**Background**

Makers of wafer process tools need a gate valve between the transfer chamber and each process chamber. It opens to let a robot pass a 200 mm wafer, then shuts to part the two vacuums. A stopped valve stops the whole tool, so this is a premium product: reliability and cleanliness rank above price.

**Goals**

- When open, leave the chambers' whole 46 x 236 mm slit clear.
- When shut, seal against 1 bar from either side, with the air supply off.
- Stay at either end of travel if the air fails, and signal both ends at 24 V.
- Leak less than 1e-9 Pa m³/s, from atmosphere down to 1e-8 mbar.
- Shed no particles: nothing may roll or slide in the vacuum, and the seal may not rub along its seat.
- Stroke in 0.6 to 2 s, adjustable, and run a million cycles between rebuilds.
- Allow a new door seal without removing the valve from between the chambers.

**Constraints**

- The chambers' flat faces stand 80 mm apart. On each, six M8 bolts lie 158 mm either side of the slit's centre, at heights of -66, -22 and +22 mm from it. Two 6 mm dowels lie at ±158 mm, level with the centre.
- Below the chamber faces, at most 75 mm thick. Overall at most 400 mm long and 420 mm high, connectors included. At most 20 kg.
- Air at 0.45 to 0.6 MPa through two 6 mm tubes. The tool moves the valve only with the chambers within 30 mbar of each other.
- Chamber faces reach 120 °C. The gas is nitrogen with traces of process gas.
- 300 valves a year, from a precision machining shop. That volume pays for no dies or moulds, and assembly is by hand.

## Design

## What the door has to resist

A seal around a 46 x 236 mm slit needs a line of about 54 x 246 mm. One bar on that area is 0.1 MPa x 13,200 mm² = 1.3 kN, and from one side it pushes the door off its seat. A 3.53 mm FKM ring at 23% squeeze needs about 3 N per mm over 580 mm, or 1.7 kN. I aim for a 2.5 kN clamp, so the door rests metal to metal with 0.8 kN in hand. During a stroke, 30 mbar gives only 40 N.

## Lifting without rubbing

A door that slides along its seat would drag the seal. This one rises clear of the seat and is pressed home only at the top.

The obvious press is a second set of cylinders. The door stands on a lever whose pivot lies 135 mm below the slit's centre, with the drive 84 mm below the pivot. The lever's foot therefore needs 2.5 x 135/84 = 4.0 kN. At 0.45 MPa that takes two 75 mm bores, walls not counted, in a body limited to 75 mm, and the clamp would fade with the air.

A toggle does it instead. Two 24 mm links straighten over the last 10 mm of a 71 mm piston stroke and push the foot 2 mm sideways. The door moves 2 x 135/84 = 3.2 mm. About 2.3 mm of this closes the gap, and 0.9 mm bends stems, lever and pins. At an estimated 0.36 mm per kN that gives the 2.5 kN. On dead centre, the door's load runs straight along the links and cannot drive the pistons back.

While the door lifts, its ring stays about 1 mm off the wall, least at the lower edge.

## Getting motion into the vacuum

A shaft through a rubbing seal would carry gas and particles in on every stroke, so each stem gets a welded bellows. The lower rim sits level with the lever's pivot, so tipping hardly shifts it sideways. It works between 24 and 85 mm long. With 68 folds of 0.1 mm 17-4PH foil, each fold opens by only 61/68 = 0.90 mm.

One stem would save a bellows. With 1 bar against the door the clamp rises to 2.7 kN, and 140 mm above the lever's bore that is 380 N m. On a 26.94 mm shank it gives 198 MPa, about the yield of annealed 316L. Two stems halve it.

## Driving it inside 75 mm

At 0.45 MPa, two 40 mm pistons with 12 mm rods pull 2 x 1,144 mm² x 0.45 = 1,030 N. A single cylinder of equal area needs a 55 mm bore and would stand in the middle, where the lever and stems go. The cylinders therefore become two end columns, with lever and stems between them.

Two preloaded springs carry the lever up with the drive. Rollers run in straight tracks in a guide plate on each column. At the top the lever's pivot rollers meet the track ends, and only there can its lower rollers move into a side branch. The drive then compresses the springs and straightens the links.

A pivot roller takes up to 3.5 kN over 9.8 mm, about 1,200 MPa of contact pressure. Aluminium would dent, so the guide plates are hardened 440C. Steel on aluminium grows differently: over the 80 mm between dowels, 100 K makes 0.1 mm. One dowel of each plate therefore stands in a slot.

## Holding still without air

A sprung pin drops behind a rod end at each end of travel. Each pin is also the air valve for the stroke it bars. Its nose is clear after 2 mm, and the spool passes air to the pistons only after 2.3 mm, so the pistons never push against a pin that bars them.

When shut, 0.6 mm of play lets the links fall slightly off centre. That costs 0.6²/(2 x 24) = 0.008 mm at the foot, little beside 0.9 mm of bend. But the pin holds only the rear rod end, so the front links can sag further. How far, and what clamp that leaves, has to be worked out.

## Making 300 a year

- **Housing, lid and door** are milled from 6061-T6 and left bare. The housing's cavity has round ends for a long cutter, and no outside screw hole reaches the vacuum.
- **Columns** are milled from 6061-T6, drilled, bored, honed and hard anodised. Every seal enters over a lead-in.
- **Lever and thrust plate** are milled from 7075-T6, with pin seats bored to a shoulder.
- **Links** are milled from CuAl10 bronze, both holes reamed in one set-up.
- **Stems, collars and bellows flanges** are turned from 316L and welded together with the bellows. Thin lips on collar and flange suit the foil.
- **Covers, switch bracket and lock caps** are laser-cut 5052 sheet, with no fits in cut holes.
- **Buffers** are cut by water jet from 2 mm FKM sheet, which saves a cutting punch.

Track rollers, needle cages, dowel pins, seals, reed switches, speed controllers and connectors are bought. The seals are FKM.

## Order of assembly

Weld and leak-test the stems. Fit gland, piston, rod end and guide plate to each column. Press the pins into the lever, add springs, thrust plate, links and rollers, then slide the columns over the rollers. Fit the lock pins and top block, drop in the stems, and add the wired bottom plate. Housing and door follow.

Two opposed screws per stem then set its lean, 0.9 mm past the seat at the door's middle. This is skilled handwork, and the clamp force depends on it. Lid, port seals and covers finish the valve.

## Check against the brief

The model that follows still lacks the bellows that the line on dies calls for, and the seals that the line on leaks calls for. They hold up its release.

- **Chamber faces:** met. 80 mm thick, with the given bolts and dowels.
- **Thickness below the faces:** met, 67.3 mm over the cover screws.
- **Length and height:** met, 350 and 382 mm with the plug.
- **Mass:** met by estimate, about 17 kg.
- **Clear slit:** met, with air on or off. With air on, the door's edge lies about 4.5 mm below the slit. With air off, the lock's 0.6 mm of play uses some of that. The lock also holds only the front rod end, so the vacuum's pull on the stems can lean the lever through 0.8 mm of side play over its 84 mm, and raise the door 234 mm away by another 0.8/84 x 234 = 2.2 mm. That leaves 4.5 - 0.6 - 2.2 = 1.7 mm. With 4 mm less lift, the door could stand 2.3 mm into the slit.
- **1 bar either way, no air:** to be tested. By estimate, reverse pressure exceeds the spare clamp by 0.5 kN and lifts the door about 0.1 mm, which leaves about 21% squeeze.
- **Holding both ends:** to be tested. Each lock pin's spring gives an estimated 42 N, against about 20 N of seal friction.
- **End signals:** to be tested. There is one 24 V reed switch for each end, but where the magnet closes it isn't worked out, and "shut" must not show before the links are straight.
- **Air supply:** to be tested. Closing needs an estimated 850 N of the 1,030 N available, and a loaded lock pin lets go at an estimated 0.4 MPa. Both margins are thin at 0.45 MPa. Two M5 controllers take the 6 mm tubes.
- **Leak and vacuum range:** missed, because air permeates rubber. At a handbook 3e-9 cm²/s, the FKM lid, flange and port seals, 217 cm long and about 0.75 times as high as wide, pass 217 x 0.75 x 3e-9 cm³/s at 1 bar, or 5e-8 Pa m³/s. That is at room temperature, and 120 °C makes it worse. These joints need metal seals, or double rings with a pumped gap. The door's ring passes about 1e-8 Pa m³/s more while one side is at 1 bar, which the buyer would have to accept. Leaks past seals and welds are to be tested.
- **No rolling or sliding in vacuum, no rubbing seal:** met while the door lifts. All tracks and pins lie outside the bellows, and the ring has about 1 mm of clearance. Not shown for the last 0.8 mm of closing, where the door's arc also carries the ring 0.8/135 x 15 = 0.09 mm along the seat. Slip and particles there, and where metal meets metal, need a test.
- **Stroke time:** to be tested. The speed controllers set it.
- **A million cycles:** to be tested. The foil sees an estimated 225 MPa each way. Each stem bends to about 99 MPa beside its collar's weld, whose fatigue life must be calculated before release.
- **120 °C:** to be tested. There is no thermal break, so the drive follows the housing to an estimated 105 to 117 °C. The signal socket is rated for only 125 °C.
- **Process gas:** open. The buyer has to name the traces before bare 6061, 17-4PH foil and FKM can be judged against them.
- **Seal change in place:** met. Fourteen lid screws and two door screws come out from above, and the door lifts out.
- **300 a year without dies or moulds:** missed by press tools for the bellows' foil rings. The bellows must be bought in a size for which a maker already has the tools. That size may alter the parts around them, and the foil's stress has to be worked out for it.
- **Price:** not costed.

design.py (build123d, millimetres) builds the pieces and their assembly, and ends with product, the parts list, where each made piece names the folder of its shop programs. Its other words: bodies: what moves as one, the first standing still; joins: how the copies of a body hold; joints: a tree, each at 0 in the pose drawn; after: joints that move first; holds_by: the pair that keeps a setting, or hand, or load; flexible: thin and springy; stops: copies that meet at the end of a range; loops: pins that close a linkage; springs: their two ends; order: each copy with the way it comes from, and how far; show: about six seconds of the product at work; stands: false if it is held, hung or bolted down; mounted: what a wall, door or bench holds; along: threaded on before the wire is fixed; part_of: the larger machine; yearly: how many are made in a year; spec: the ratings, loads, sizes and flows of such a product; harnesses: wires and cables with their ends, holds and runs, cut to length. Part 1 of 2:

FILE: design.py
"""Air-driven rectangular vacuum gate valve for 200 mm wafers. The door rises in tracks, then a toggle tips it onto its seat. Drawn shut."""
from collections import namedtuple
from math import acos, degrees, radians, sqrt, tan

from build123d import *


# Outside
HOUSING_W, HOUSING_L, HOUSING_H = 80, 350, 141.5
LID_W, LID_L, LID_T = HOUSING_W - 1, HOUSING_L - 1, 12.5
DRIVE_W, TOP_L, TOP_T, COLUMN_H, BASE_T, BASE_CHAMFER = 60, 348, 16, 181, 7.5, 1
WAIST_H, WAIST_STEP, WAIST_ANGLE = 91, 7, 30
WAIST_RISE = WAIST_STEP * tan(radians(WAIST_ANGLE))
COVER_T, COVER_INSET, COVER_CORNER, COVER_SHOULDER, COVER_ROOT_R = 2, 0.5, 2, 3.5, 1.5
FOOT_D, FOOT_H, FOOT_X, FOOT_Y, FOOT_CHAMFER = 15, 15, 22, 137, 0.5
NEEDLE_X, NEEDLE_Z, NEEDLE_IN, TUBE_X = -31.5, -5.8, 8, -6.4  # from a speed controller's stud
Z_BASE = 23.5
Z_COLUMN = Z_BASE + BASE_T
Z_TOP = Z_COLUMN + COLUMN_H
Z_HOUSING = Z_TOP + TOP_T
Z_LID = Z_HOUSING + HOUSING_H
COVER_SCREWS = {"top": [(140, Z_HOUSING - 9), (65, Z_HOUSING - 15)], "column": [(144, Z_HOUSING - 90)], "base": [(65, Z_COLUMN - 3)]}  # y, z

# Vacuum side: "slit 200" ports of 46 x 236
SLIT, SLIT_R, SLIT_H = (46, 236), 3.2, 103
CAVITY, FLOOR_T, STEM_HOLE_D = (40, 302), 7, 35
Dovetail = namedtuple("Dovetail", "line r cord width depth entry angle lip_r", defaults=(3.53, 6, 2.7, 6.4, 60, 0.25))  # 23% squeeze, metal to metal
PORT_SEAL = Dovetail((60, 250), 11)  # stands 0.8 proud until a chamber squeezes it; drawn flush
DOOR_SEAL = Dovetail((54, 246), 11)  # 1.7 kN brings the door's face onto the lapped seat; 21% squeeze is left against 1 bar
LID_LINE, LID_R = (50, 312), 24
FACE_CORD, FACE_GROOVE = 3, (4, 2.3)
DOOR, DOOR_R, DOOR_T, SPIGOT_D, SPIGOT_PLAY, VENT_D = (66, 260), 18, 33, 20, 0.1, 2.5
STEM_D, SHANK_D, STEM_Y, STEM_GRIP, STEM_CHAMFER = 28, 27, 29, 55, 1
# Each stem bears on a land at the mouth of its bore, and two opposed screws set its lean: 0.9 past the seat, at the door's middle.
# Stems and linkage give 0.36 mm a kN, so the toggle clamps with 2.5 kN; the stems are drawn straight and upright
LAND_H, LAND_PLAY, HEEL_D, STEM_SCREWS = 6, 0.06, 26, {-1: 8, 1: 22}  # side of the lever: height over the stem's end
BELLOWS_D, BELLOWS_BORE, BELLOWS_L, BELLOWS_FREE, BELLOWS_ROOM = 50, 34, 24, 66, 53
BELLOWS_PLY, BELLOWS_FOLDS = 0.1, 68  # the stroke bends the foil by 225 MPa each way, a fifth of its yield
FLANGE_D, FLANGE_T, NECK_H, FLANGE_SEAL_D, COLLAR_T = 56, 6, 2, 45, 4
WELD_LIP, RELIEF_D, RELIEF_W = 0.8, BELLOWS_D - 3, 0.9  # thin lips on flange and collar take the bellows' rims
Z_SLIT = Z_HOUSING + SLIT_H
X_DOOR, Z_DOOR_TOP = -CAVITY[0] / 2, Z_SLIT + DOOR[0] / 2
Z_FLANGE = Z_HOUSING - FLANGE_T - NECK_H
Z_BELLOWS = Z_FLANGE - BELLOWS_L
Z_COLLAR = Z_BELLOWS - COLLAR_T
Z_STEM = Z_COLLAR - 1 - STEM_GRIP
STEM_L, SHANK_L, SPIGOT_L = Z_SLIT - Z_STEM, Z_BELLOWS - Z_STEM, DOOR[0] / 2 + 1

# Lever, toggle and tracks
STROKE, TOGGLE_THROW, LINK_L, LINK_W, LINK_T = 71, 2, 24, 10, 18
X_DRIVE, Z_KNEE, PIVOT_H = -5, 112, 84
X_KNEE, Z_PIVOT = X_DRIVE + LINK_L, Z_KNEE + PIVOT_H
LEVER_W, LEVER_L, LUG_R, BELLY_H, LEDGE_H, EAR_T, EAR_H = 36, 140, 9.5, 12, 26, 15, PIVOT_H + 11
LEVER_H, LINK_Y = Z_STEM + STEM_GRIP - Z_KNEE, (LEVER_L - LINK_W) / 2  # each link pushes right beside its roller
THRUST_W, THRUST_L, THRUST_T = 22, LEVER_L - 2 * LINK_W - 0.4, 18
PIN_D, PIN_BORE, PIVOT_PIN_L, KNEE_PIN_L, THRUST_PIN_L, PIN_OUT = 10, 10.03, 28, 45, 70, 21
ROLLER_D, ROLLER_W, WASHER_D, WASHER_T, BRANCH_D, BRANCH_W, CAGE_D = 19, 9.8, 18, 1.5, 16, 12.6, 13
GUIDE_Y, GUIDE_T, GUIDE_INSET, OVERRUN, TRACK_PLAY, BOSS_H = 71, 12, 0.5, 0.5, 0.08, 4
KNEE_H = Z_KNEE - Z_COLUMN
BEND = (X_KNEE - TOGGLE_THROW, KNEE_H - TOGGLE_THROW * (LINK_L - TOGGLE_THROW / 2) / PIVOT_H)  # the knee with the door tipped back
CLAMP = sqrt(LINK_L ** 2 - (LINK_L - TOGGLE_THROW) ** 2) + KNEE_H - BEND[1]
LIFT, TILT, TOGGLE = STROKE - CLAMP, degrees(TOGGLE_THROW / PIVOT_H), degrees(acos(1 - TOGGLE_THROW / LINK_L))
TRACK_L = round(LIFT + OVERRUN, 1)
TRACKS = [  # x, upper centre, length and width for pivot, thrust plate and knee; the first two have all their play on the unloaded flank
    (X_DRIVE - TRACK_PLAY / 2, KNEE_H + PIVOT_H, TRACK_L, ROLLER_D + TRACK_PLAY),
    (X_DRIVE + TRACK_PLAY / 2, KNEE_H + OVERRUN, KNEE_H + OVERRUN, ROLLER_D + TRACK_PLAY), (*BEND, TRACK_L, BRANCH_D + TRACK_PLAY)]
BRANCH, BRANCH_ROOM = (X_KNEE, KNEE_H), BRANCH_D + 0.4
SPRING_D, SPRING_WIRE, SPRING_L, SPRING_FREE, SPRING_Y, SPRING_SEAT_D, SPRING_H = 13, 1.8, 50, 83, 52, 14, 7

# Cylinders and air ways
COLUMN_L, BORE_D, BORE_FLOOR, LEAD_IN, GLAND_LEAD_IN, LEAD_ANGLE = 70, 40, 97, 1, 0.8, 30
Y_COLUMN = GUIDE_Y + GUIDE_T
Y_BORE = Y_COLUMN + COLUMN_L / 2
BASE_L = 2 * (Y_COLUMN + COLUMN_L - WAIST_STEP)
BAY_X, BAY_Y, BAY_R = 6, 14, 6.5
PIN_WAY_W, PIN_WAY_T, PIN_WAY_H = 11, 2, KNEE_H + PIVOT_H - TRACK_L / 2  # each pivot pin reaches through its outer washer into a groove of the column
Y_PIVOT_PIN, Y_KNEE_PIN, Y_THRUST_PIN = Y_COLUMN + PIN_WAY_T - 0.5 - PIVOT_PIN_L, Y_COLUMN - 0.4 - KNEE_PIN_L, Y_COLUMN + PIN_OUT - THRUST_PIN_L
GLAND_D, GLAND_H, GLAND_FLANGE_D, GLAND_SHANK, GLAND_CHAMFER = 18, 11, 24, BORE_FLOOR - WAIST_H, 0.5
PISTON_H, HUB_D, HUB_H, CUP_D, CUP_H, ROD_SEAT_H = 11, 26, 15.5, 25, 6, 9
BUMPER_D, BUMPER_BORE, BUMPER_T, BARB_D, BARB_H, HEAD_WELL_D = 26, 13, 2, 14.5, HUB_H + 3, 10.5  # one bumper snaps over the piston's barb, one into its cup
END_X, END_Y, END_SEAT, RAMP_H, RAMP_ANGLE = (-8, 10), (0.5 - COLUMN_L / 2, 7.5), (12.2, 3.5), 2.5, 30
EYE_H, EYE_FLOAT, EYE_DEPTH = PIN_D + 0.08, 0.6, PIN_OUT + 0.5  # the thrust pin floats across the rod end, so only the tracks guide it
Z_PISTON = Z_COLUMN + WAIST_H + GLAND_H + BUMPER_T - CUP_H + STROKE
Z_ROD = Z_KNEE + THRUST_T / 2 - END_SEAT[1]
ROD_D, ROD_CHAMFER, ROD_L = 12, 0.6, Z_PISTON + ROD_SEAT_H - Z_ROD
HEAD_X, HEAD_LINE, HEAD_R, HEAD_CORD, HEAD_GROOVE = -3, (48, 44), 10, 2, (2.7, 1.5)
HEAD_ROOM, HEAD_ROOM_R, HEAD_ROOM_H = (42, 38), 7, Z_PISTON + HUB_H + BUMPER_T - Z_TOP
AIR_D, DRILL_POINT, SHUT_GALLERY_X, OPEN_GALLERY_X = 3.3, 1, 10.5, 16
SHUT_RISER, OPEN_RISER, FEED, PORT_X = (12, 5), (12, -17), (17.5, -6), 22  # x, and y outward from the bore
GALLERY_ENDS = [(SHUT_GALLERY_X, SHUT_RISER[1] + 2), (OPEN_GALLERY_X, OPEN_RISER[1] - 2)]
AIR_SEALS, AIR_SEAL_SEAT = [*((13.5, y) for _, y in GALLERY_ENDS), (20, FEED[1])], (13, 1.15)
AIR_PORTS = [(PORT_X, side * (Y_BORE + FEED[1])) for side in (-1, 1)]  # to shut, to open

# End locks drop behind the rod ends: the front one holds the valve open, the rear one shut. Each pin is also the valve for the stroke that it bars:
# port, feed, the pin's piston, its spool, riser and gallery, both cylinders. The nose is clear after 2 mm, and the spool opens only after 2.3.
# 0.4 MPa withdraws a pin on which springs or vacuum rest. Exhaust folds the spool's lip seal in, and so passes a pin that has dropped
LOCK_D, SPOOL_D, NOSE_D, LOCK_TIP_X, LOCK_FLOOR_X, LOCK_STEP_X = 30, 18, 6, 3, 12.5, 18
LOCK_L, LOCK_STROKE, LOCK_HOLLOW, LOCK_LEAD_IN, RISER_OFF, FEED_SHORT = 19.5, 3.5, (11.5, 8.5), 0.5, 7, 11
CATCH_PLAY = 0.6
CATCH = (THRUST_T + NOSE_D) / 2 + CATCH_PLAY
LOCKS = {-1: (SHUT_RISER[1] - RISER_OFF, Z_KNEE - STROKE + CATCH), 1: (OPEN_RISER[1] + RISER_OFF, Z_KNEE - CATCH)}
CAP_W, CAP_L, CAP_T, CAP_PITCH, CAP_VENT_D, CAP_X = 33, 46, 2, 36, 2, LOCK_TIP_X + LOCK_L + LOCK_STROKE
CAP_ROOM = (CAP_L + 1, CAP_W + 1)
LOCK_SPRING_D, LOCK_WIRE, LOCK_SPRING_L, LOCK_SPRING_FREE = 11, 1.2, LOCK_HOLLOW[1] + LOCK_STROKE, 18.5

# Position switches: they lie across the magnet's way, so that each closes once, and are set in slots
SOCKET, SOCKET_H = (-21.5, -90), 13
BRACKET_X, BRACKET_Y, BRACKET_W, BRACKET_H, BRACKET_T, BRACKET_R, NOTCH_W, NOTCH_R = -24, -114, 24, 92, 2, 1, 32, 3.5
SWITCH_L, SWITCH_W, SWITCH_T, SWITCH_PITCH, SWITCH_ARM, SWITCH_SLOT, SWITCH_PAST = 23, 14, 6, 14, 7, 5, 3.5
SWITCHES = {-1: Z_KNEE - STROKE - SWITCH_PAST, 1: Z_KNEE + SWITCH_PAST}  # heights of the reeds for open and shut
STRIP_W, STRIP_T, MAGNET_D, MAGNET_T, MAGNET_SEAT, MAGNET_Y = 7, 3, 5, 3, 1, 3.5
X_REED = BRACKET_X + SWITCH_T / 2

# Fits and fasteners
HARD_COAT = 0.04  # on the columns; it closes a bore by its thickness
PRESS, SLIP, RUN, DOWEL_D, DOWEL_L, DOWEL_IN = 0.03, 0.02, 0.04, 6, 20, 11
GUIDE_DOWEL_D, GUIDE_DOWEL_L, GUIDE_DOWEL_IN, SAFETY_WASHER = 8, 22, 12, (13, 8.4, 0.8)
DOWEL_SLOT = 2  # the second dowel of the housing and of each guide plate stands in a slot, for growth when hot
PITCH = {3: 0.5, 4: 0.7, 5: 0.8, 6: 1, 8: 1.25, 12: 1}
CLEAR = {3: 3.4, 4: 4.5, 5: 5.5, 6: 6.6, 8: 9}
HEAD_SEAT = {4: (8, 4.4), 5: (10, 5.5), 6: (11, 6.5), 8: (15, 8.5)}
SIDES = (-1, 1)
X, Y, Z = Vector(1, 0, 0), Vector(0, 1, 0), Vector(0, 0, 1)
STANDING = (Align.CENTER, Align.CENTER, Align.MIN)

Holes = namedtuple("Holes", "kind spots way d depth through seat lead_in", defaults=(False, None, 0))


def grid(xs, ys, zs):
    return [(x, y, z) for x in xs for y in ys for z in zs]


def both(*sizes):
    return [side * size for size in sizes for side in SIDES]


def clearance(spots, way, thread, depth, sunk=True):
    return Holes("drill", spots, way, CLEAR[thread], depth, True, HEAD_SEAT[thread] if sunk else None)


def pin_seats(x, z, face, floor, beyond=10):
    """A pin is pressed in from each end down to a shoulder; a smaller hole beyond it takes the air."""
    return [Holes(kind, [(x, side * face, z)], -side * Y, d, face - floor + more, lead_in=lead_in)
            for side in SIDES for kind, d, more, lead_in in (("bore", PIN_D - PRESS, 0, LEAD_IN / 2), ("drill", CLEAR[5], beyond, 0))]


def pilot(holes):
    """Diameter and depth of the drilled hole under a thread or a reamed seat."""
    if holes.kind == "tap":
        return round(holes.d - PITCH[holes.d], 1), holes.depth + 1.6 * PITCH[holes.d]
    return (round(holes.d) - 0.2, holes.depth + 0.6) if holes.kind == "ream" else (holes.d, holes.depth)


def at_height(spots, z):
    return [(x, y, z) for x, y in spots]


def on_columns(spots):
    return [(x, side * (Y_BORE + y)) for side in SIDES for x, y in spots]


# Screw and dowel patterns
CHAMBER_BOLT_Y, CHAMBER_BOLT_H = 158, (37, 81, 125)
LID_SCREWS = [(x, y) for x in both(33) for y in both(28, 84, 140)] + [(0, y) for y in both(165)]
MOUNT_SCREWS, MOUNT_DOWELS = [(x, y) for x in both(20) for y in both(164)], [(0, y) for y in both(164)]
FLANGE_SCREWS = [(x, y) for x in both(25) for y in (-57, 0, 57)]
COLUMN_SCREWS, COLUMN_DOWELS = [(x, y) for x in both(23) for y in both(28.5)], [(-12, y) for y in both(28.5)]
BASE_SCREWS, FEET = [(24, -28)], [(x, FOOT_Y - Y_BORE) for x in both(FOOT_X)]
GUIDE_SCREWS, GUIDE_DOWELS = [(x, z) for x in both(24) for z in (115, 154)], [(14, 171), (-22, 100)]  # a dowel behind each loaded flank
BRACKET_SCREWS = [BRACKET_Y + y for y in both(SWITCH_PITCH / 2)]
SWITCH_SCREWS = [z - side * SWITCH_ARM for side, z in SWITCHES.items()]

HOUSING_HOLES = [
    Holes("tap", at_height(LID_SCREWS, HOUSING_H), -Z, 5, 10.5),
    Holes("tap", at_height(MOUNT_SCREWS, 0), Z, 8, 15),
    Holes("tap", at_height(FLANGE_SCREWS, 0), Z, 5, 12),
    Holes("ream", at_height(MOUNT_DOWELS[:1], 0), Z, DOWEL_D + SLIP, DOWEL_IN),
    *[Holes("tap", grid([side * HOUSING_W / 2], both(CHAMBER_BOLT_Y), CHAMBER_BOLT_H), -side * X, 8, 16) for side in SIDES],
    *[Holes("ream", grid([side * HOUSING_W / 2], both(CHAMBER_BOLT_Y), [SLIT_H]), -side * X, DOWEL_D + SLIP, DOWEL_IN) for side in SIDES]]
LID_HOLES = [clearance(at_height(LID_SCREWS, LID_T), -Z, 5, LID_T)]
DOOR_HOLES = [  # the door stands on the stems' ends and is screwed down from above; a handle in the middle thread lifts it out through the lid
    Holes("bore", grid([-X_DOOR], both(STEM_Y), [-DOOR[0] / 2]), Z, SPIGOT_D, DOOR[0] / 2, lead_in=LEAD_IN),
    clearance(grid([-X_DOOR], both(STEM_Y), [DOOR[0] / 2]), -Z, 8, DOOR[0] / 2),
    Holes("drill", grid([DOOR_T], both(STEM_Y), [DOOR[0] / 6]), -X, VENT_D, DOOR_T + X_DOOR, True),
    Holes("tap", [(DOOR_T / 2, 0, DOOR[0] / 2)], -Z, 6, 12)]
STEM_HOLES = [Holes("tap", [(0, 0, STEM_L)], -Z, 8, 17), *[Holes("tap", [(side * HEEL_D / 2, 0, z)], -side * X, 8, 14) for side, z in STEM_SCREWS.items()]]
TOP_HOLES = [
    clearance(at_height(on_columns(COLUMN_SCREWS), TOP_T), -Z, 6, TOP_T),
    clearance(at_height(MOUNT_SCREWS, 0), Z, 8, TOP_T),
    clearance(at_height(FLANGE_SCREWS, -BOSS_H), Z, 5, TOP_T + BOSS_H, sunk=False),
    Holes("ream", at_height(MOUNT_DOWELS + on_columns(COLUMN_DOWELS), 0), Z, DOWEL_D - PRESS, TOP_T, True),
    Holes("flat", grid([X_DRIVE], both(Y_BORE), [HEAD_ROOM_H]), Z, BARB_D + 1, 5),
    *[Holes("tap", [(side * DRIVE_W / 2, end * y, z - Z_TOP) for y, z in COVER_SCREWS["top"] for end in SIDES], -side * X, 3, 7) for side in SIDES]]
GUIDE_HOLES = [clearance([(x, 0, z) for x, z in GUIDE_SCREWS], Y, 5, GUIDE_T, sunk=False)]
LEVER_HOLES = [
    Holes("bore", grid([0], both(STEM_Y), [LEVER_H]), -Z, SHANK_D, STEM_GRIP, lead_in=LEAD_IN / 2),
    *[clearance(grid([side * LEVER_W / 2], both(STEM_Y), [Z_STEM + z - Z_KNEE]), -side * X, 8, 6, sunk=False) for side, z in STEM_SCREWS.items()],
    Holes("flat", grid([X_DRIVE], both(SPRING_Y), [BELLY_H]), Z, SPRING_SEAT_D, SPRING_H + SPRING_L - BELLY_H),
    *pin_seats(X_DRIVE, PIVOT_H, LEVER_L / 2, Y_PIVOT_PIN, 2), *pin_seats(X_KNEE, 0, THRUST_L / 2, Y_KNEE_PIN)]
THRUST_HOLES = [
    Holes("flat", grid([0], both(SPRING_Y), [THRUST_T / 2]), -Z, SPRING_SEAT_D, THRUST_T / 2 - SPRING_H), *pin_seats(0, 0, THRUST_L / 2, Y_THRUST_PIN)]
LINK_HOLES = [Holes("ream", grid((0, LINK_L), [LINK_W / 2], [0]), -Y, PIN_BORE, LINK_W, True)]
END_HOLES = [
    Holes("drill", [(0, 0, THRUST_T / 2)], -Z, CLEAR[6], THRUST_T, True, END_SEAT),
    Holes("flat", [(0, 0, -THRUST_T / 2)], Z, *END_SEAT),
    Holes("flat", [(END_X[0], MAGNET_Y, 0)], X, MAGNET_D + 0.1, MAGNET_SEAT)]
BASE_HOLES = [
    clearance(at_height(on_columns(BASE_SCREWS), 0), Z, 4, BASE_T),
    clearance(at_height(on_columns(FEET), 0), Z, 5, BASE_T, sunk=False),
    Holes("tap", [(*SOCKET, 0)], Z, 12, BASE_T, True),
    Holes("tap", at_height(AIR_PORTS, 0), Z, 5, BASE_T, True),  # M5 air ports
    Holes("tap", grid([BRACKET_X], BRACKET_SCREWS, [BASE_T / 2]), X, 3, 7),
    Holes("flat", at_height(on_columns(GALLERY_ENDS), BASE_T), -Z, AIR_D, 4.5),
    *[Holes("tap", [(side * DRIVE_W / 2, end * y, z - Z_BASE) for y, z in COVER_SCREWS["base"] for end in SIDES], -side * X, 3, 7) for side in SIDES]]
STRIP_HOLES = [Holes("tap", grid(both(SWITCH_PITCH / 2), [0], [STRIP_T]), -Z, 3, STRIP_T, True)]
PLUG_HOLES = Holes("tap", grid((SHUT_GALLERY_X, OPEN_GALLERY_X), [BASE_L / 2], [BASE_T / 2]), -Y, 4, 7)
GALLERIES = [Holes("drill", [(x, BASE_L / 2, BASE_T / 2)], -Y, AIR_D, BASE_L / 2 + Y_BORE + y + 2) for x, y in GALLERY_ENDS]


def lock_spot(side):
    return side * LOCKS[side][0], LOCKS[side][1] - Z_COLUMN


def column_holes(side):
    def placed(spots, z):
        return [(x, side * y, z) for x, y in spots]

    def inner(spots):
        return [(x, -side * COLUMN_L / 2, z) for x, z in spots]

    lock = lock_spot(side)
    return [
        Holes("tap", placed(COLUMN_SCREWS, COLUMN_H), -Z, 6, 13),
        Holes("ream", placed(COLUMN_DOWELS, COLUMN_H), -Z, DOWEL_D + SLIP, DOWEL_IN),
        Holes("tap", inner(GUIDE_SCREWS), side * Y, 5, 10),
        Holes("ream", inner(GUIDE_DOWELS), side * Y, GUIDE_DOWEL_D - PRESS, GUIDE_DOWEL_IN),
        Holes("tap", placed(BASE_SCREWS, 0), Z, 4, 11),
        Holes("tap", placed(FEET, 0), Z, 5, 10),
        Holes("flat", placed(AIR_SEALS, 0), Z, *AIR_SEAL_SEAT),
        Holes("tap", [(CAP_X, lock[0] + y, lock[1]) for y in both(CAP_PITCH / 2)], -X, 3, 7),
        Holes("bore", [(CAP_X, *lock)], -X, LOCK_D, CAP_X - LOCK_STEP_X, lead_in=LOCK_LEAD_IN),
        Holes("bore", [(LOCK_STEP_X, *lock)], -X, SPOOL_D, LOCK_STEP_X - LOCK_FLOOR_X, lead_in=LOCK_LEAD_IN),
        Holes("ream", [(LOCK_FLOOR_X, *lock)], -X, NOSE_D, LOCK_FLOOR_X - BAY_X, True, lead_in=LOCK_LEAD_IN),
        *[Holes("tap", [(face * DRIVE_W / 2, side * (y - Y_BORE), z - Z_COLUMN) for y, z in COVER_SCREWS["column"]], -face * X, 3, 7) for face in SIDES]]


def risers(side):
    return [Holes("drill", [(x, side * y, 0)], Z, AIR_D, depth, through) for (x, y), depth, through in (
        (SHUT_RISER, BORE_FLOOR, True), (OPEN_RISER, COLUMN_H, True), (FEED, lock_spot(side)[1] - FEED_SHORT, False))]


# Turned pieces: (diameter, up to z) outside and inside, and grooves as (root diameter, from z, width)
Turned = namedtuple("Turned", "outside inside grooves inner_grooves", defaults=((), (), ()))
STEM = Turned([(HEEL_D, STEM_GRIP - LAND_H), (SHANK_D - LAND_PLAY, SHANK_L), (STEM_D, STEM_L - SPIGOT_L), (SPIGOT_D - SPIGOT_PLAY, STEM_L)])
COLLAR = Turned([(BELLOWS_D, COLLAR_T)], [(SHANK_D, COLLAR_T)], [(RELIEF_D, COLLAR_T - WELD_LIP - RELIEF_W, RELIEF_W)])
FLANGE = Turned([(BELLOWS_D, NECK_H), (FLANGE_D - 0.2, NECK_H + FLANGE_T)], [(BELLOWS_BORE, NECK_H + FLANGE_T)], [(RELIEF_D, WELD_LIP, RELIEF_W)])
PISTON = Turned([(BORE_D - 0.3, PISTON_H), (HUB_D, HUB_H), (BARB_D, BARB_H)], [(CUP_D, CUP_H), (ROD_D, ROD_SEAT_H), (CLEAR[6], HUB_H), (HEAD_WELL_D, BARB_H)],
                [(35, 1.5, 4), (37, 7, 2.65), (BUMPER_BORE, HUB_H, BUMPER_T)], [(BUMPER_D + 0.6, CUP_H - BUMPER_T, BUMPER_T)])
GLAND = Turned([(GLAND_D + 0.04, GLAND_SHANK), (GLAND_FLANGE_D, GLAND_H)], [(ROD_D, GLAND_H)], [(15.7, 2, 2)], [(15.3, 7, 2.65)])
ROD = Turned([(ROD_D - RUN, ROD_L)])
BRANCH_ROLLER = Turned([(BRANCH_D, BRANCH_W)], [(CAGE_D, BRANCH_W)])
LOCK_PIN = Turned([(NOSE_D - HARD_COAT - RUN, LOCK_FLOOR_X - LOCK_TIP_X), (SPOOL_D - 1.4, LOCK_STEP_X + 0.5 - LOCK_TIP_X), (LOCK_D - 0.1, LOCK_L)],
                  grooves=[(4.3, 4.2, 1.3), (27.3, 16.5, 2), (14, 10.3, 2)])
FOOT = Turned([(FOOT_D, FOOT_H)], [HEAD_SEAT[5], (CLEAR[5], FOOT_H)])
ROD_HOLES = [Holes("tap", [(0, 0, 0)], Z, 6, 12), Holes("tap", [(0, 0, ROD_L)], -Z, 6, 12)]


def flared(d, lead_in):
    return d / 2 + lead_in * tan(radians(LEAD_ANGLE))


def sink(table):
    """Cuts a table of holes into the part being built."""
    for holes in table:
        with Locations(*[Plane(spot, z_dir=holes.way) for spot in holes.spots]):
            for d, depth in sorted({(holes.d, holes.depth), None if holes.through else pilot(holes), holes.seat} - {None}):
                Cylinder(d / 2, depth, align=STANDING, mode=Mode.SUBTRACT)
            if holes.lead_in:
                Cone(flared(holes.d, holes.lead_in), holes.d / 2, holes.lead_in, align=STANDING, mode=Mode.SUBTRACT)


def span(us, vs, mode=Mode.ADD):
    """Adds the rectangle between two pairs of coordinates to the sketch being built."""
    with Locations((sum(us) / 2, sum(vs) / 2)):
        Rectangle(abs(us[1] - us[0]), abs(vs[1] - vs[0]), mode=mode)


def turned(shape, end_chamfer=0):
    with BuildPart() as part:
        with BuildSketch(Plane.XZ) as section:
            for steps, mode in ((shape.outside, Mode.ADD), (shape.inside, Mode.SUBTRACT)):
                for (d, top), (_, bottom) in zip(steps, [(0, 0), *steps]):
                    span((0, d / 2), (bottom, top), mode)
            for root, z, width in shape.grooves:
                span((root / 2, root), (z, z + width), Mode.SUBTRACT)
            for root, z, width in shape.inner_grooves:
                span((0, root / 2), (z, z + width), Mode.SUBTRACT)
            if end_chamfer:
                chamfer(section.vertices().group_by(Axis.X)[-1], end_chamfer)
        revolve(axis=Axis.Z)
    return part.part


def tube(d, bore, length):
    return turned(Turned([(d, length)], [(bore, length)]))


def mouth(ring):
    return ring.width - 2 * ring.depth / tan(radians(ring.angle))


def dovetail(ring):
    """The room of a dovetail groove under z = 0, with rounded lips and the cutter's entry hole, which vents it and shares its floor."""
    with BuildPart() as part:
        with BuildSketch(mode=Mode.PRIVATE) as line:
            RectangleRounded(*ring.line, ring.r)
        with BuildSketch(Plane.XZ) as section, Locations((ring.line[0] / 2, 0)):
            Polygon((-ring.width / 2, -ring.depth), (ring.width / 2, -ring.depth), (mouth(ring) / 2, 0), (-mouth(ring) / 2, 0), align=None)
            span(both(ring.width / 2), (0, 1))
            fillet(section.vertices().group_by(Axis.Y)[1].sort_by(Axis.X)[1:3], ring.lip_r)
        sweep(path=line.sketch.wire())
        with Locations((ring.line[0] / 2, 0, -ring.depth)):
            Cylinder(ring.entry / 2, ring.depth, align=STANDING)
    return part.part


def facing(side, x, z):
    """A plane that looks along the wafer's way, with its y along the slit."""
    return Plane((x, 0, z), x_dir=-Z, z_dir=side * X)


def make_housing():
    groove = dovetail(PORT_SEAL)
    with BuildPart() as part:
        Box(HOUSING_W, HOUSING_L, HOUSING_H, align=STANDING)
        with BuildSketch(Plane.XY.offset(FLOOR_T)):
            SlotOverall(CAVITY[1], CAVITY[0], rotation=90)
        extrude(amount=HOUSING_H, mode=Mode.SUBTRACT)
        with BuildSketch(facing(1, 0, SLIT_H)):
            RectangleRounded(*SLIT, SLIT_R)
        extrude(amount=HOUSING_W, both=True, mode=Mode.SUBTRACT)
        with Locations(*[facing(side, side * HOUSING_W / 2, SLIT_H) for side in SIDES]):
            add(groove, mode=Mode.SUBTRACT)
        width, depth = FACE_GROOVE
        with BuildSketch(Plane.XY.offset(HOUSING_H)):
            RectangleRounded(LID_LINE[0] + width, LID_LINE[1] + width, LID_R + width / 2)
            RectangleRounded(LID_LINE[0] - width, LID_LINE[1] - width, LID_R - width / 2, mode=Mode.SUBTRACT)
        extrude(amount=-depth, mode=Mode.SUBTRACT)
        with BuildSketch(), GridLocations(0, 2 * STEM_Y, 1, 2):
            Circle((FLANGE_SEAL_D + width) / 2)
            Circle((FLANGE_SEAL_D - width) / 2, mode=Mode.SUBTRACT)
        extrude(amount=depth, mode=Mode.SUBTRACT)
        with GridLocations(0, 2 * STEM_Y, 1, 2):
            Hole(STEM_HOLE_D / 2, FLOOR_T)
        with BuildSketch(), Locations(MOUNT_DOWELS[1]):
            SlotCenterToCenter(DOWEL_SLOT, DOWEL_D + SLIP, rotation=90)
        extrude(amount=DOWEL_IN, mode=Mode.SUBTRACT)
        sink(HOUSING_HOLES)
    return part.part


def make_lid():
    with BuildPart() as part:
        Box(LID_W, LID_L, LID_T, align=STANDING)
        sink(LID_HOLES)
    return part.part


def make_door():
    groove = dovetail(DOOR_SEAL)
    with BuildPart() as part:
        with BuildSketch(facing(1, 0, 0)):
            RectangleRounded(*DOOR, DOOR_R)
        extrude(amount=DOOR_T)
        with Locations(facing(-1, 0, 0)):
            add(groove, mode=Mode.SUBTRACT)
        sink(DOOR_HOLES)
    return part.part


def make_stem():
    with BuildPart() as part:
        add(turned(STEM))
        rims = part.edges().filter_by(GeomType.CIRCLE).sort_by(Axis.Z)
        chamfer([rims[0], rims[-1]], STEM_CHAMFER)
        sink(STEM_HOLES)
    return part.part


def make_collar():
    return turned(COLLAR)


def make_bellows():
    return tube(BELLOWS_D, BELLOWS_BORE, BELLOWS_L)


def make_bellows_flange():
    return turned(FLANGE)


def make_top_block():
    heads = [(HEAD_X, y) for y in both(Y_BORE)]
    with BuildPart() as part:
        Box(DRIVE_W, TOP_L, TOP_T, align=STANDING)
        with BuildSketch():
            Rectangle(DRIVE_W, LEVER_L)
        extrude(amount=-BOSS_H)
        with Locations(*grid([0], both(STEM_Y), [TOP_T])):
            CounterBoreHole(BELLOWS_ROOM / 2, FLANGE_D / 2, FLANGE_T)
        with BuildSketch(), Locations(*heads):
            RectangleRounded(*HEAD_ROOM, HEAD_ROOM_R)
        extrude(amount=HEAD_ROOM_H, mode=Mode.SUBTRACT)
        width, depth = HEAD_GROOVE
        with BuildSketch(), Locations(*heads):
            RectangleRounded(HEAD_LINE[0] + width, HEAD_LINE[1] + width, HEAD_R + width / 2)
            RectangleRounded(HEAD_LINE[0] - width, HEAD_LINE[1] - width, HEAD_R - width / 2, mode=Mode.SUBTRACT)
        extrude(amount=depth, mode=Mode.SUBTRACT)
        sink(TOP_HOLES)
    return part.part


def make_column(side):
    half, leg = COLUMN_L / 2, COLUMN_L / 2 - WAIST_STEP
    outline = [(-half, 0), (leg, 0), (leg, WAIST_H), (half, WAIST_H + WAIST_RISE), (half, COLUMN_H), (-half, COLUMN_H)]
    with BuildPart() as part:
        with BuildSketch(Plane.YZ):
            Polygon(*[(side * y, z) for y, z in outline[::side]], align=None)
        extrude(amount=DRIVE_W / 2, both=True)
        with BuildSketch(Plane.YZ.offset(BAY_X)) as bay:
            span((-side * COLUMN_L, side * BAY_Y), (-WAIST_H, WAIST_H))
            fillet(bay.vertices(), BAY_R)
        extrude(amount=-DRIVE_W, mode=Mode.SUBTRACT)
        with Locations((X_DRIVE, 0, COLUMN_H)):
            CounterSinkHole(BORE_D / 2, flared(BORE_D, LEAD_IN), COLUMN_H - BORE_FLOOR, 2 * LEAD_ANGLE)
        with Locations((X_DRIVE, 0, BORE_FLOOR)):
            CounterSinkHole(GLAND_D / 2, flared(GLAND_D, GLAND_LEAD_IN), GLAND_SHANK + 1, 2 * LEAD_ANGLE)
        with BuildSketch(Plane.XZ.offset(side * half)), Locations((X_DRIVE, PIN_WAY_H)):
            SlotCenterToCenter(TRACK_L, PIN_WAY_W, rotation=90)
        extrude(amount=PIN_WAY_T, both=True, mode=Mode.SUBTRACT)
        with BuildSketch(Plane.YZ.offset(CAP_X)), Locations(lock_spot(side)):
            SlotOverall(*CAP_ROOM)
        extrude(amount=DRIVE_W, mode=Mode.SUBTRACT)
        sink(column_holes(side) + risers(side))
        with Locations((FEED[0], side * FEED[1], lock_spot(side)[1] - FEED_SHORT)):
            Cone(AIR_D / 2, 0, DRILL_POINT, align=STANDING, mode=Mode.SUBTRACT)
    return part.part


def make_front_column():
    return make_column(-1)


def make_rear_column():
    return make_column(1)


def make_guide_plate():
    with BuildPart() as part:
        with BuildSketch(Plane.XZ):
            span(both(DRIVE_W / 2 - GUIDE_INSET), (GUIDE_INSET, COLUMN_H - GUIDE_INSET))
            for x, top, length, width in TRACKS:
                with Locations((x, top - length / 2)):
                    SlotCenterToCenter(length, width, rotation=90, mode=Mode.SUBTRACT)
            with Locations(BRANCH):
                Circle(BRANCH_ROOM / 2, mode=Mode.SUBTRACT)
            with Locations(GUIDE_DOWELS[0]):
                Circle((GUIDE_DOWEL_D + SLIP) / 2, mode=Mode.SUBTRACT)
            with Locations(GUIDE_DOWELS[1]):
                SlotCenterToCenter(DOWEL_SLOT, GUIDE_DOWEL_D + SLIP, rotation=90, mode=Mode.SUBTRACT)
        extrude(amount=-GUIDE_T)
        sink(GUIDE_HOLES)
    return part.part


def make_lever():
    with BuildPart() as part:
        with BuildSketch(Plane.XZ):
            span(both(LEVER_W / 2), (BELLY_H, EAR_H))
            span((X_KNEE - LUG_R, X_KNEE + LUG_R), (-LUG_R, LEDGE_H))
        extrude(amount=LEVER_L / 2, both=True)
        with BuildSketch(Plane.YZ):
            span(both(LEVER_L / 2 - EAR_T), (LEVER_H, EAR_H))
            for side in SIDES:
                span((side * THRUST_L / 2, side * LEVER_L / 2), (-LUG_R, BELLY_H))
        extrude(amount=LEVER_W, both=True, mode=Mode.SUBTRACT)
        sink(LEVER_HOLES)
    return part.part


def make_link_plate():
    with BuildPart() as part:
        with BuildSketch(Plane.XZ), Locations((LINK_L / 2, 0)):
            SlotCenterToCenter(LINK_L, LINK_T)
        extrude(amount=LINK_W / 2, both=True)
        sink(LINK_HOLES)
    return part.part


def make_thrust_plate():
    with BuildPart() as part:
        Box(THRUST_W, THRUST_L, THRUST_T)
        sink(THRUST_HOLES)
    return part.part


def make_rod_end():
    with BuildPart() as part:
        with BuildSketch(Plane.XZ.offset(-END_Y[1])):
            span(END_X, both(THRUST_T / 2))
            with Locations((END_X[1], THRUST_T / 2)):  # the ramp pushes the lock pin back
                Polygon((0, 0), (-RAMP_H, 0), (0, -RAMP_H / tan(radians(RAMP_ANGLE))), align=None, mode=Mode.SUBTRACT)
        extrude(amount=END_Y[1] - END_Y[0])
        with BuildSketch(Plane.XZ.offset(-END_Y[0])):
            SlotCenterToCenter(EYE_FLOAT, EYE_H)
        extrude(amount=-EYE_DEPTH, mode=Mode.SUBTRACT)
        sink(END_HOLES)
    return part.part


def make_piston():
    return turned(PISTON)


def make_piston_rod():
    with BuildPart() as part:
        add(turned(ROD, ROD_CHAMFER))
        sink(ROD_HOLES)
    return part.part


def make_gland():
    with BuildPart() as part:
        add(turned(GLAND))
        chamfer(part.edges().group_by(Axis.Z)[0].sort_by(SortBy.RADIUS)[-1], GLAND_CHAMFER)
    return part.part


def make_bumper():
    return tube(BUMPER_D, BUMPER_BORE, BUMPER_T)


def make_branch_roller():
    return turned(BRANCH_ROLLER)


def make_lift_spring():
    return tube(SPRING_D, SPRING_D - 2 * SPRING_WIRE, SPRING_L)


def make_lock_pin():
    with BuildPart() as part:
        add(turned(LOCK_PIN))
        with Locations((0, 0, LOCK_L)):
            Hole(LOCK_HOLLOW[0] / 2, LOCK_HOLLOW[1])
    return part.part


def make_lock_spring():
    return tube(LOCK_SPRING_D, LOCK_SPRING_D - 2 * LOCK_WIRE, LOCK_SPRING_L)


def make_lock_cap():
    with BuildPart() as part:
        with BuildSketch():
            SlotOverall(CAP_L, CAP_W)
            Circle(CAP_VENT_D / 2, mode=Mode.SUBTRACT)
            with GridLocations(CAP_PITCH, 0, 2, 1):
                Circle(CLEAR[3] / 2, mode=Mode.SUBTRACT)
        extrude(amount=CAP_T)
    return part.part


def make_bottom_plate():
    with BuildPart() as part:
        Box(DRIVE_W, BASE_L, BASE_T, align=STANDING)
        chamfer(part.edges().filter_by(Axis.X).group_by(Axis.Z)[0], BASE_CHAMFER)
        with BuildSketch(), Locations((-DRIVE_W / 2, BRACKET_Y)):
            RectangleRounded(DRIVE_W + 2 * BRACKET_X, NOTCH_W, NOTCH_R)
        extrude(amount=BASE_T, mode=Mode.SUBTRACT)
        sink([*BASE_HOLES, *GALLERIES, PLUG_HOLES])
    return part.part


def make_foot():
    with BuildPart() as part:
        add(turned(FOOT))
        chamfer(part.edges().group_by(Axis.Z)[0].sort_by(SortBy.RADIUS)[-1], FOOT_CHAMFER)
    return part.part


def make_cover():
    """Flat in its own plane: x along the slit, y up from the underside of the bottom plate."""
    narrow, top, step = BASE_L / 2 - COVER_INSET, Z_HOUSING - Z_BASE - COVER_INSET, BASE_T + WAIST_H + 1
    with BuildPart() as part:
        with BuildSketch() as flat:
            span(both(narrow), (COVER_INSET, step))
            span(both(narrow + WAIST_STEP), (step, top))
            chamfer(flat.vertices().group_by(Axis.Y)[0], COVER_CORNER)
            fillet(flat.vertices().group_by(Axis.Y)[-1], COVER_CORNER)
            corners = flat.vertices().filter_by_position(Axis.Y, step, step).sort_by(Axis.X)
            chamfer([corners[0], corners[-1]], COVER_SHOULDER)
            fillet(flat.vertices().filter_by_position(Axis.Y, step, step).sort_by(Axis.X)[1:3], COVER_ROOT_R)
            with Locations(*[(end * y, z - Z_BASE) for row in COVER_SCREWS.values() for y, z in row for end in SIDES]):
                Circle(CLEAR[3] / 2, mode=Mode.SUBTRACT)
        extrude(amount=COVER_T)
    return part.part


def make_switch_bracket():
    """Flat in its own plane, like a cover."""
    with BuildPart() as part:
        with BuildSketch():
            RectangleRounded(BRACKET_W, BRACKET_H, BRACKET_R, align=(Align.CENTER, Align.MIN))
            with GridLocations(SWITCH_PITCH, 0, 2, 1):
                with Locations((0, BASE_T / 2)):
                    Circle(CLEAR[3] / 2, mode=Mode.SUBTRACT)
                with Locations(*[(0, z - Z_BASE) for z in SWITCH_SCREWS]):
                    SlotCenterToCenter(SWITCH_SLOT, CLEAR[3], rotation=90, mode=Mode.SUBTRACT)
        extrude(amount=BRACKET_T)
    return part.part


def make_nut_strip():
    with BuildPart() as part:
        Box(SWITCH_L, STRIP_W, STRIP_T, align=STANDING)
        sink(STRIP_HOLES)
    return part.part


# Bought parts, by their outsides: needles of rollers, teeth of washers and insides of units are left out
def screw(d, length, button=False):
    head, key = ({3: (5.7, 2), 6: (10.5, 4)} if button else {4: (7, 3), 5: (8.5, 4), 6: (10, 5), 8: (13, 6)})[d]
    high = 0.55 * d if button else d
    with BuildPart() as part:
        Cylinder(head / 2, high, align=STANDING)
        if button:
            with Locations((0, 0, -0.6 * d)):
                Sphere(1.2 * d, mode=Mode.INTERSECT)
        else:
            chamfer(part.edges().sort_by(Axis.Z)[-1], d / 10)
        with Locations((0, 0, -length)):
            Cylinder(d / 2, length, align=STANDING)
        with BuildSketch(Plane.XY.offset(high)):
            RegularPolygon(key / 2, 6, major_radius=False)
        extrude(amount=-0.55 * high, mode=Mode.SUBTRACT)
    return part.part


def vented_screw(d, length):
    with BuildPart() as part:
        add(screw(d, length))
        Hole(d / 8)
    return part.part


def pin(d, length):
    return turned(Turned([(d, length)]), d / 10)


def set_screw(d, length):
    with BuildPart() as part, Locations((0, 0, -length)):
        add(pin(d, length))
    return part.part


def o_ring(bore, cord):
    return Torus((bore + cord) / 2, cord / 2)


def laid_ring(size, radius, cord):
    with BuildPart() as part:
        with BuildSketch(mode=Mode.PRIVATE) as line:
            RectangleRounded(*size, radius)
        with BuildSketch(Plane.XZ), Locations((size[0] / 2, 0)):
            Circle(cord / 2)
        sweep(path=line.sketch.wire())
    return part.part


def lip_seal():
    """A U-cup that holds pressure from +z, and lets air by from -z."""
    root, heel, lip = LOCK_PIN.grooves[2][0] / 2, LOCK_PIN.outside[1][0] / 2, SPOOL_D / 2 + 0.2
    with BuildPart() as part:
        with BuildSketch(Plane.XZ):
            Polygon((root, 0), (heel, 0), (heel, 0.9), (lip, 1.9), (lip - 0.6, 1.9), (root + 0.6, 0.9), (root + 0.4, 1.9), (root, 1.9), align=None)
        revolve(axis=Axis.Z)
    return part.part


def guide_band():
    with BuildPart() as part:
        add(tube(BORE_D - RUN, PISTON.grooves[1][0], 2.5))
        with Locations((0, BORE_D / 2)):
            Box(1, 6, 6, mode=Mode.SUBTRACT)
    return part.part


def stack(*rounds):
    """Adds rounds on the z axis, each as diameter, bottom and top, to the part being built."""
    for d, low, high in rounds:
        with Locations((0, 0, low)):
            Cylinder(d / 2, high - low, align=STANDING)


def speed_controller(toward):
    """M5 stud up, needle toward -x, push-in port swivelled toward +y or -y."""
    with BuildPart() as part:
        for xs, zs, half in (((-16, 6), (-11.2, -0.4), 5.2), ((NEEDLE_X, -16), (-10.7, -0.9), 4.8)):
            with BuildSketch(Plane.XZ):
                span(xs, zs)
            extrude(amount=half, both=True)
        chamfer(part.faces().sort_by(Axis.Y)[0].edges(), 0.3)
        stack((5, 0, 3.5), (10, -0.4, 0))
        with Locations((-5, 0, -11.7)):
            Box(19, 9, 0.5, align=STANDING)
        with Locations(Plane((TUBE_X, -6 * toward, NEEDLE_Z), z_dir=toward * Y)):
            add(turned(Turned([(9.8, 23)]), 0.3))
        sink([Holes("drill", [(TUBE_X, 17 * toward, NEEDLE_Z)], -toward * Y, 3, 19, seat=(6, 12)), Holes("drill", [(0, 0, 3.5)], -Z, 3, 11),
              Holes("drill", [(0, 0, NEEDLE_Z)], -X, 2.5, -TUBE_X), Holes("tap", [(NEEDLE_X, 0, NEEDLE_Z)], X, 4, NEEDLE_IN + 2)])
    return part.part


def needle():
    return turned(Turned([(4, NEEDLE_IN), (5.4, NEEDLE_IN + 1), (5, NEEDLE_IN + 9)]))


def signal_socket():
    with BuildPart() as part:
        stack((9, BASE_T, SOCKET_H), (12, 0, BASE_T), (16.5, -1.5, 0), (15.5, -2, -1.5), (16.5, -3, -2), (10, -9, -3))
    return part.part


def signal_plug():
    with BuildPart() as part:
        with BuildSketch(Plane.XZ):
            Polygon((0, 0), (2, 0), (2, 0.6), (3.6, 0.6), (3.6, 2.5), (3.3, 2.5), (5, 8.5), (6.5, 10), (6.5, 20.5), (5, 20.5), (5, 13), (0, 13), align=None)
        revolve(axis=Axis.Z)
    return part.part


def reed_switch():
    """The reed lies along x, its flange toward -y."""
    with BuildPart() as part:
        Box(SWITCH_L, SWITCH_T, SWITCH_T, align=STANDING)
        with Locations((0, (SWITCH_T - SWITCH_W) / 2)):
            Box(SWITCH_L, SWITCH_W, SWITCH_T / 2, align=STANDING)
        sink([clearance(grid(both(SWITCH_PITCH / 2), [-SWITCH_ARM], [0]), Z, 3, SWITCH_T, sunk=False)])
    return part.part


def put(x, y, z, way=Z):
    return Plane((x, y, z), z_dir=way).location


def upright(x, y, z, side=1):
    return Plane((x, y, z), x_dir=side * Y, z_dir=X).location


def lock_at(side, x, aside=0):
    return (x, side * (Y_BORE + LOCKS[side][0]) + aside, LOCKS[side][1])


def on_rods(z):
    return [Location((X_DRIVE, y, z)) for y in both(Y_BORE)]


def on_pins(x, y, z):
    return [put(x, side * y, z, side * Y) for side in SIDES]


def mid(groove):
    return groove[1] + groove[2] / 2


Y_WASHER = LEVER_L / 2 + 0.05
Z_GLAND = Z_COLUMN + WAIST_H
Z_DOOR_SCREW = Z_DOOR_TOP - HEAD_SEAT[8][1]

if __name__ == "__main__":
    stem, collar, bellows, flange, guide, cover = make_stem(), make_collar(), make_bellows(), make_bellows_flange(), make_guide_plate(), make_cover()
    piston, rod, rod_end, gland, bumper, foot = make_piston(), make_piston_rod(), make_rod_end(), make_gland(), make_bumper(), make_foot()
    dowel, m3, m5, m6 = pin(DOWEL_D, DOWEL_L), screw(3, 8, True), screw(5, 16), screw(6, 16)
    assembly = Compound(children=[
        Location((0, 0, Z_HOUSING)) * make_housing(),  # Housing-1
        Location((0, 0, Z_LID)) * make_lid(),  # Lid-1
        Location((0, 0, Z_LID - FACE_GROOVE[1] / 2)) * laid_ring(LID_LINE, LID_R, FACE_CORD),  # Lid seal-1
        *[Location((x, y, Z_LID + LID_T - HEAD_SEAT[5][1])) * m5 for x, y in LID_SCREWS],  # Lid screw
        *[facing(side, side * (HOUSING_W - PORT_SEAL.cord) / 2, Z_SLIT).location * laid_ring(*PORT_SEAL[:3]) for side in SIDES],  # Port seal
        Location((X_DOOR, 0, Z_SLIT)) * make_door(),  # Door-1
        facing(-1, X_DOOR + DOOR_SEAL.depth - DOOR_SEAL.cord / 2, Z_SLIT).location * laid_ring(*DOOR_SEAL[:3]),  # Door seal-1
        *[Location((0, y, Z_DOOR_SCREW)) * tube(*SAFETY_WASHER) for y in both(STEM_Y)],  # Safety washer
        *[Location((0, y, Z_DOOR_SCREW + SAFETY_WASHER[2])) * vented_screw(8, 40) for y in both(STEM_Y)],  # Door screw
        *[Location((0, y, Z_STEM)) * stem for y in both(STEM_Y)],  # Stem
        *[Location((0, y, Z_COLLAR)) * collar for y in both(STEM_Y)],  # Collar
        *[Location((0, y, Z_BELLOWS)) * bellows for y in both(STEM_Y)],  # Bellows
        *[Location((0, y, Z_FLANGE)) * flange for y in both(STEM_Y)],  # Bellows flange
        *[Location((0, y, Z_HOUSING + FACE_GROOVE[1] / 2)) * o_ring(FLANGE_SEAL_D - FACE_CORD, FACE_CORD) for y in both(STEM_Y)],  # Flange seal
        *[put(side * LEVER_W / 2, y, Z_STEM + z, side * X) * screw(8, 16) for side, z in STEM_SCREWS.items() for y in both(STEM_Y)],  # Stem screw
        Location((0, 0, Z_TOP)) * make_top_block(),  # Top block-1
        *[put(x, y, Z_TOP + HEAD_SEAT[8][1], -Z) * screw(8, 20) for x, y in MOUNT_SCREWS],  # Mount screw
        *[put(x, y, Z_TOP - BOSS_H, -Z) * screw(5, 30) for x, y in FLANGE_SCREWS],  # Flange screw
        *[Location((x, y, Z_HOUSING - DOWEL_L / 2)) * dowel for x, y in MOUNT_DOWELS],  # Top dowel
        *[Location((x, y, Z_TOP - DOWEL_L / 2)) * dowel for x, y in on_columns(COLUMN_DOWELS)],  # Top dowel
        Location((0, -Y_BORE, Z_COLUMN)) * make_front_column(),  # Front column-1
        Location((0, Y_BORE, Z_COLUMN)) * make_rear_column(),  # Rear column-1
        *[Location((x, y, Z_HOUSING - HEAD_SEAT[6][1])) * screw(6, 20) for x, y in on_columns(COLUMN_SCREWS)],  # Column screw
        *[Location((HEAD_X, y, Z_TOP + HEAD_GROOVE[1] / 2)) * laid_ring(HEAD_LINE, HEAD_R, HEAD_CORD) for y in both(Y_BORE)],  # Head seal
        *[Location((0, y, Z_COLUMN)) * guide for y in (-Y_COLUMN, GUIDE_Y)],  # Guide plate
        *[put(x, side * GUIDE_Y, Z_COLUMN + z, -side * Y) * screw(5, 20) for side in SIDES for x, z in GUIDE_SCREWS],  # Guide screw
        *[put(x, side * (Y_COLUMN + GUIDE_DOWEL_IN), Z_COLUMN + z, -side * Y) * pin(GUIDE_DOWEL_D, GUIDE_DOWEL_L) for side in SIDES for x, z in GUIDE_DOWELS],  # Guide dowel
        Location((0, 0, Z_KNEE)) * make_lever(),  # Lever-1
        *[Location((X_DRIVE, y, Z_KNEE)) * make_link_plate() for y in both(LINK_Y)],  # Link plate
        Location((X_DRIVE, 0, Z_KNEE)) * make_thrust_plate(),  # Thrust plate-1
        *[Location((X_DRIVE, y, Z_KNEE + SPRING_H)) * make_lift_spring() for y in both(SPRING_Y)],  # Lift spring
        *[place * pin(PIN_D, PIVOT_PIN_L) for place in on_pins(X_DRIVE, Y_PIVOT_PIN, Z_PIVOT)],  # Pivot pin
        *[place * pin(PIN_D, KNEE_PIN_L) for place in on_pins(X_KNEE, Y_KNEE_PIN, Z_KNEE)],  # Knee pin
        *[place * pin(PIN_D, THRUST_PIN_L) for place in on_pins(X_DRIVE, Y_THRUST_PIN, Z_KNEE)],  # Thrust pin
        *[place * tube(ROLLER_D, PIN_BORE, ROLLER_W) for z in (Z_PIVOT, Z_KNEE) for place in on_pins(X_DRIVE, Y_WASHER + WASHER_T + 0.05, z)],  # Track roller
        *[place * tube(WASHER_D, PIN_D + 0.1, WASHER_T) for z in (Z_PIVOT, Z_KNEE) for y in (Y_WASHER, Y_COLUMN - 0.05 - WASHER_T) for place in on_pins(X_DRIVE, y, z)],  # Thrust washer
        *[place * make_branch_roller() for place in on_pins(X_KNEE, LEVER_L / 2 + 0.2, Z_KNEE)],  # Branch roller
        *[place * tube(CAGE_D, PIN_BORE, BRANCH_W) for place in on_pins(X_KNEE, LEVER_L / 2 + 0.2, Z_KNEE)],  # Needle cage
        *[Location((X_DRIVE, side * Y_BORE, Z_KNEE), (90 - 90 * side, 0, 0)) * rod_end for side in SIDES],  # Rod end
        *[put(X_DRIVE, y, 2 * Z_KNEE - Z_ROD, -Z) * screw(6, 20, True) for y in both(Y_BORE)],  # Rod screw
        put(X_DRIVE + END_X[0] + MAGNET_SEAT, -Y_BORE - MAGNET_Y, Z_KNEE, -X) * pin(MAGNET_D, MAGNET_T),  # Magnet-1

        *[place * rod for place in on_rods(Z_ROD)],  # Piston rod
        *[place * piston for place in on_rods(Z_PISTON)],  # Piston
        *[place * m6 for place in on_rods(Z_PISTON + HUB_H)],  # Piston screw
        *[place * o_ring(35, 3) for place in on_rods(Z_PISTON + mid(PISTON.grooves[0]))],  # Piston seal
        *[place * guide_band() for place in on_rods(Z_PISTON + PISTON.grooves[1][1])],  # Guide band
        *[place * bumper for z in (HUB_H, CUP_H - BUMPER_T) for place in on_rods(Z_PISTON + z)],  # Bumper
        *[place * gland for place in on_rods(Z_GLAND)],  # Gland
        *[place * o_ring(15.5, 1.5) for place in on_rods(Z_GLAND + mid(GLAND.grooves[0]))],  # Gland seal
        *[place * o_ring(11.5, 2) for place in on_rods(Z_GLAND + mid(GLAND.inner_grooves[0]))],  # Rod seal
        *[put(*lock_at(side, LOCK_TIP_X), X) * make_lock_pin() for side in SIDES],  # Lock pin
        *[put(*lock_at(side, LOCK_TIP_X + mid(LOCK_PIN.grooves[0])), X) * o_ring(4, 1) for side in SIDES],  # Nose seal
        *[put(*lock_at(side, LOCK_TIP_X + mid(LOCK_PIN.grooves[1])), X) * o_ring(27, 1.5) for side in SIDES],  # Lock seal
        *[put(*lock_at(side, LOCK_TIP_X + LOCK_PIN.grooves[2][1]), X) * lip_seal() for side in SIDES],  # Spool seal
        *[put(*lock_at(side, CAP_X - LOCK_SPRING_L), X) * make_lock_spring() for side in SIDES],  # Lock spring
        *[upright(*lock_at(side, CAP_X)) * make_lock_cap() for side in SIDES],  # Lock cap
        *[put(*lock_at(side, CAP_X + CAP_T, y), X) * m3 for side in SIDES for y in both(CAP_PITCH / 2)],  # Lock screw
        Location((0, 0, Z_BASE)) * make_bottom_plate(),  # Bottom plate-1
        *[Location((x, y, Z_COLUMN + AIR_SEAL_SEAT[1] / 2)) * o_ring(10, 1.5) for x, y in on_columns(AIR_SEALS)],  # Air seal
        *[put(x, BASE_L / 2, Z_BASE + BASE_T / 2, Y) * set_screw(4, 5) for x in (SHUT_GALLERY_X, OPEN_GALLERY_X)],  # Gallery plug
        *[put(x, y, Z_BASE + HEAD_SEAT[4][1], -Z) * screw(4, 12) for x, y in on_columns(BASE_SCREWS)],  # Base screw
        *[Location((x, y, Z_BASE - FOOT_H)) * foot for x, y in on_columns(FEET)],  # Foot
        *[put(x, y, Z_BASE - FOOT_H + HEAD_SEAT[5][1], -Z) * screw(5, 25) for x, y in on_columns(FEET)],  # Foot screw
        Location((*AIR_PORTS[0], Z_BASE)) * speed_controller(1),  # Speed controller-1
        Location((*AIR_PORTS[1], Z_BASE)) * speed_controller(-1),  # Rear speed controller-1
        *[put(x + NEEDLE_X + NEEDLE_IN, y, Z_BASE + NEEDLE_Z, -X) * needle() for x, y in AIR_PORTS],  # Needle
        Location((*SOCKET, Z_BASE)) * signal_socket(),  # Signal socket-1
        Location((*SOCKET, 0)) * signal_plug(),  # Signal plug-1
        upright(BRACKET_X - BRACKET_T, BRACKET_Y, Z_BASE) * make_switch_bracket(),  # Switch bracket-1
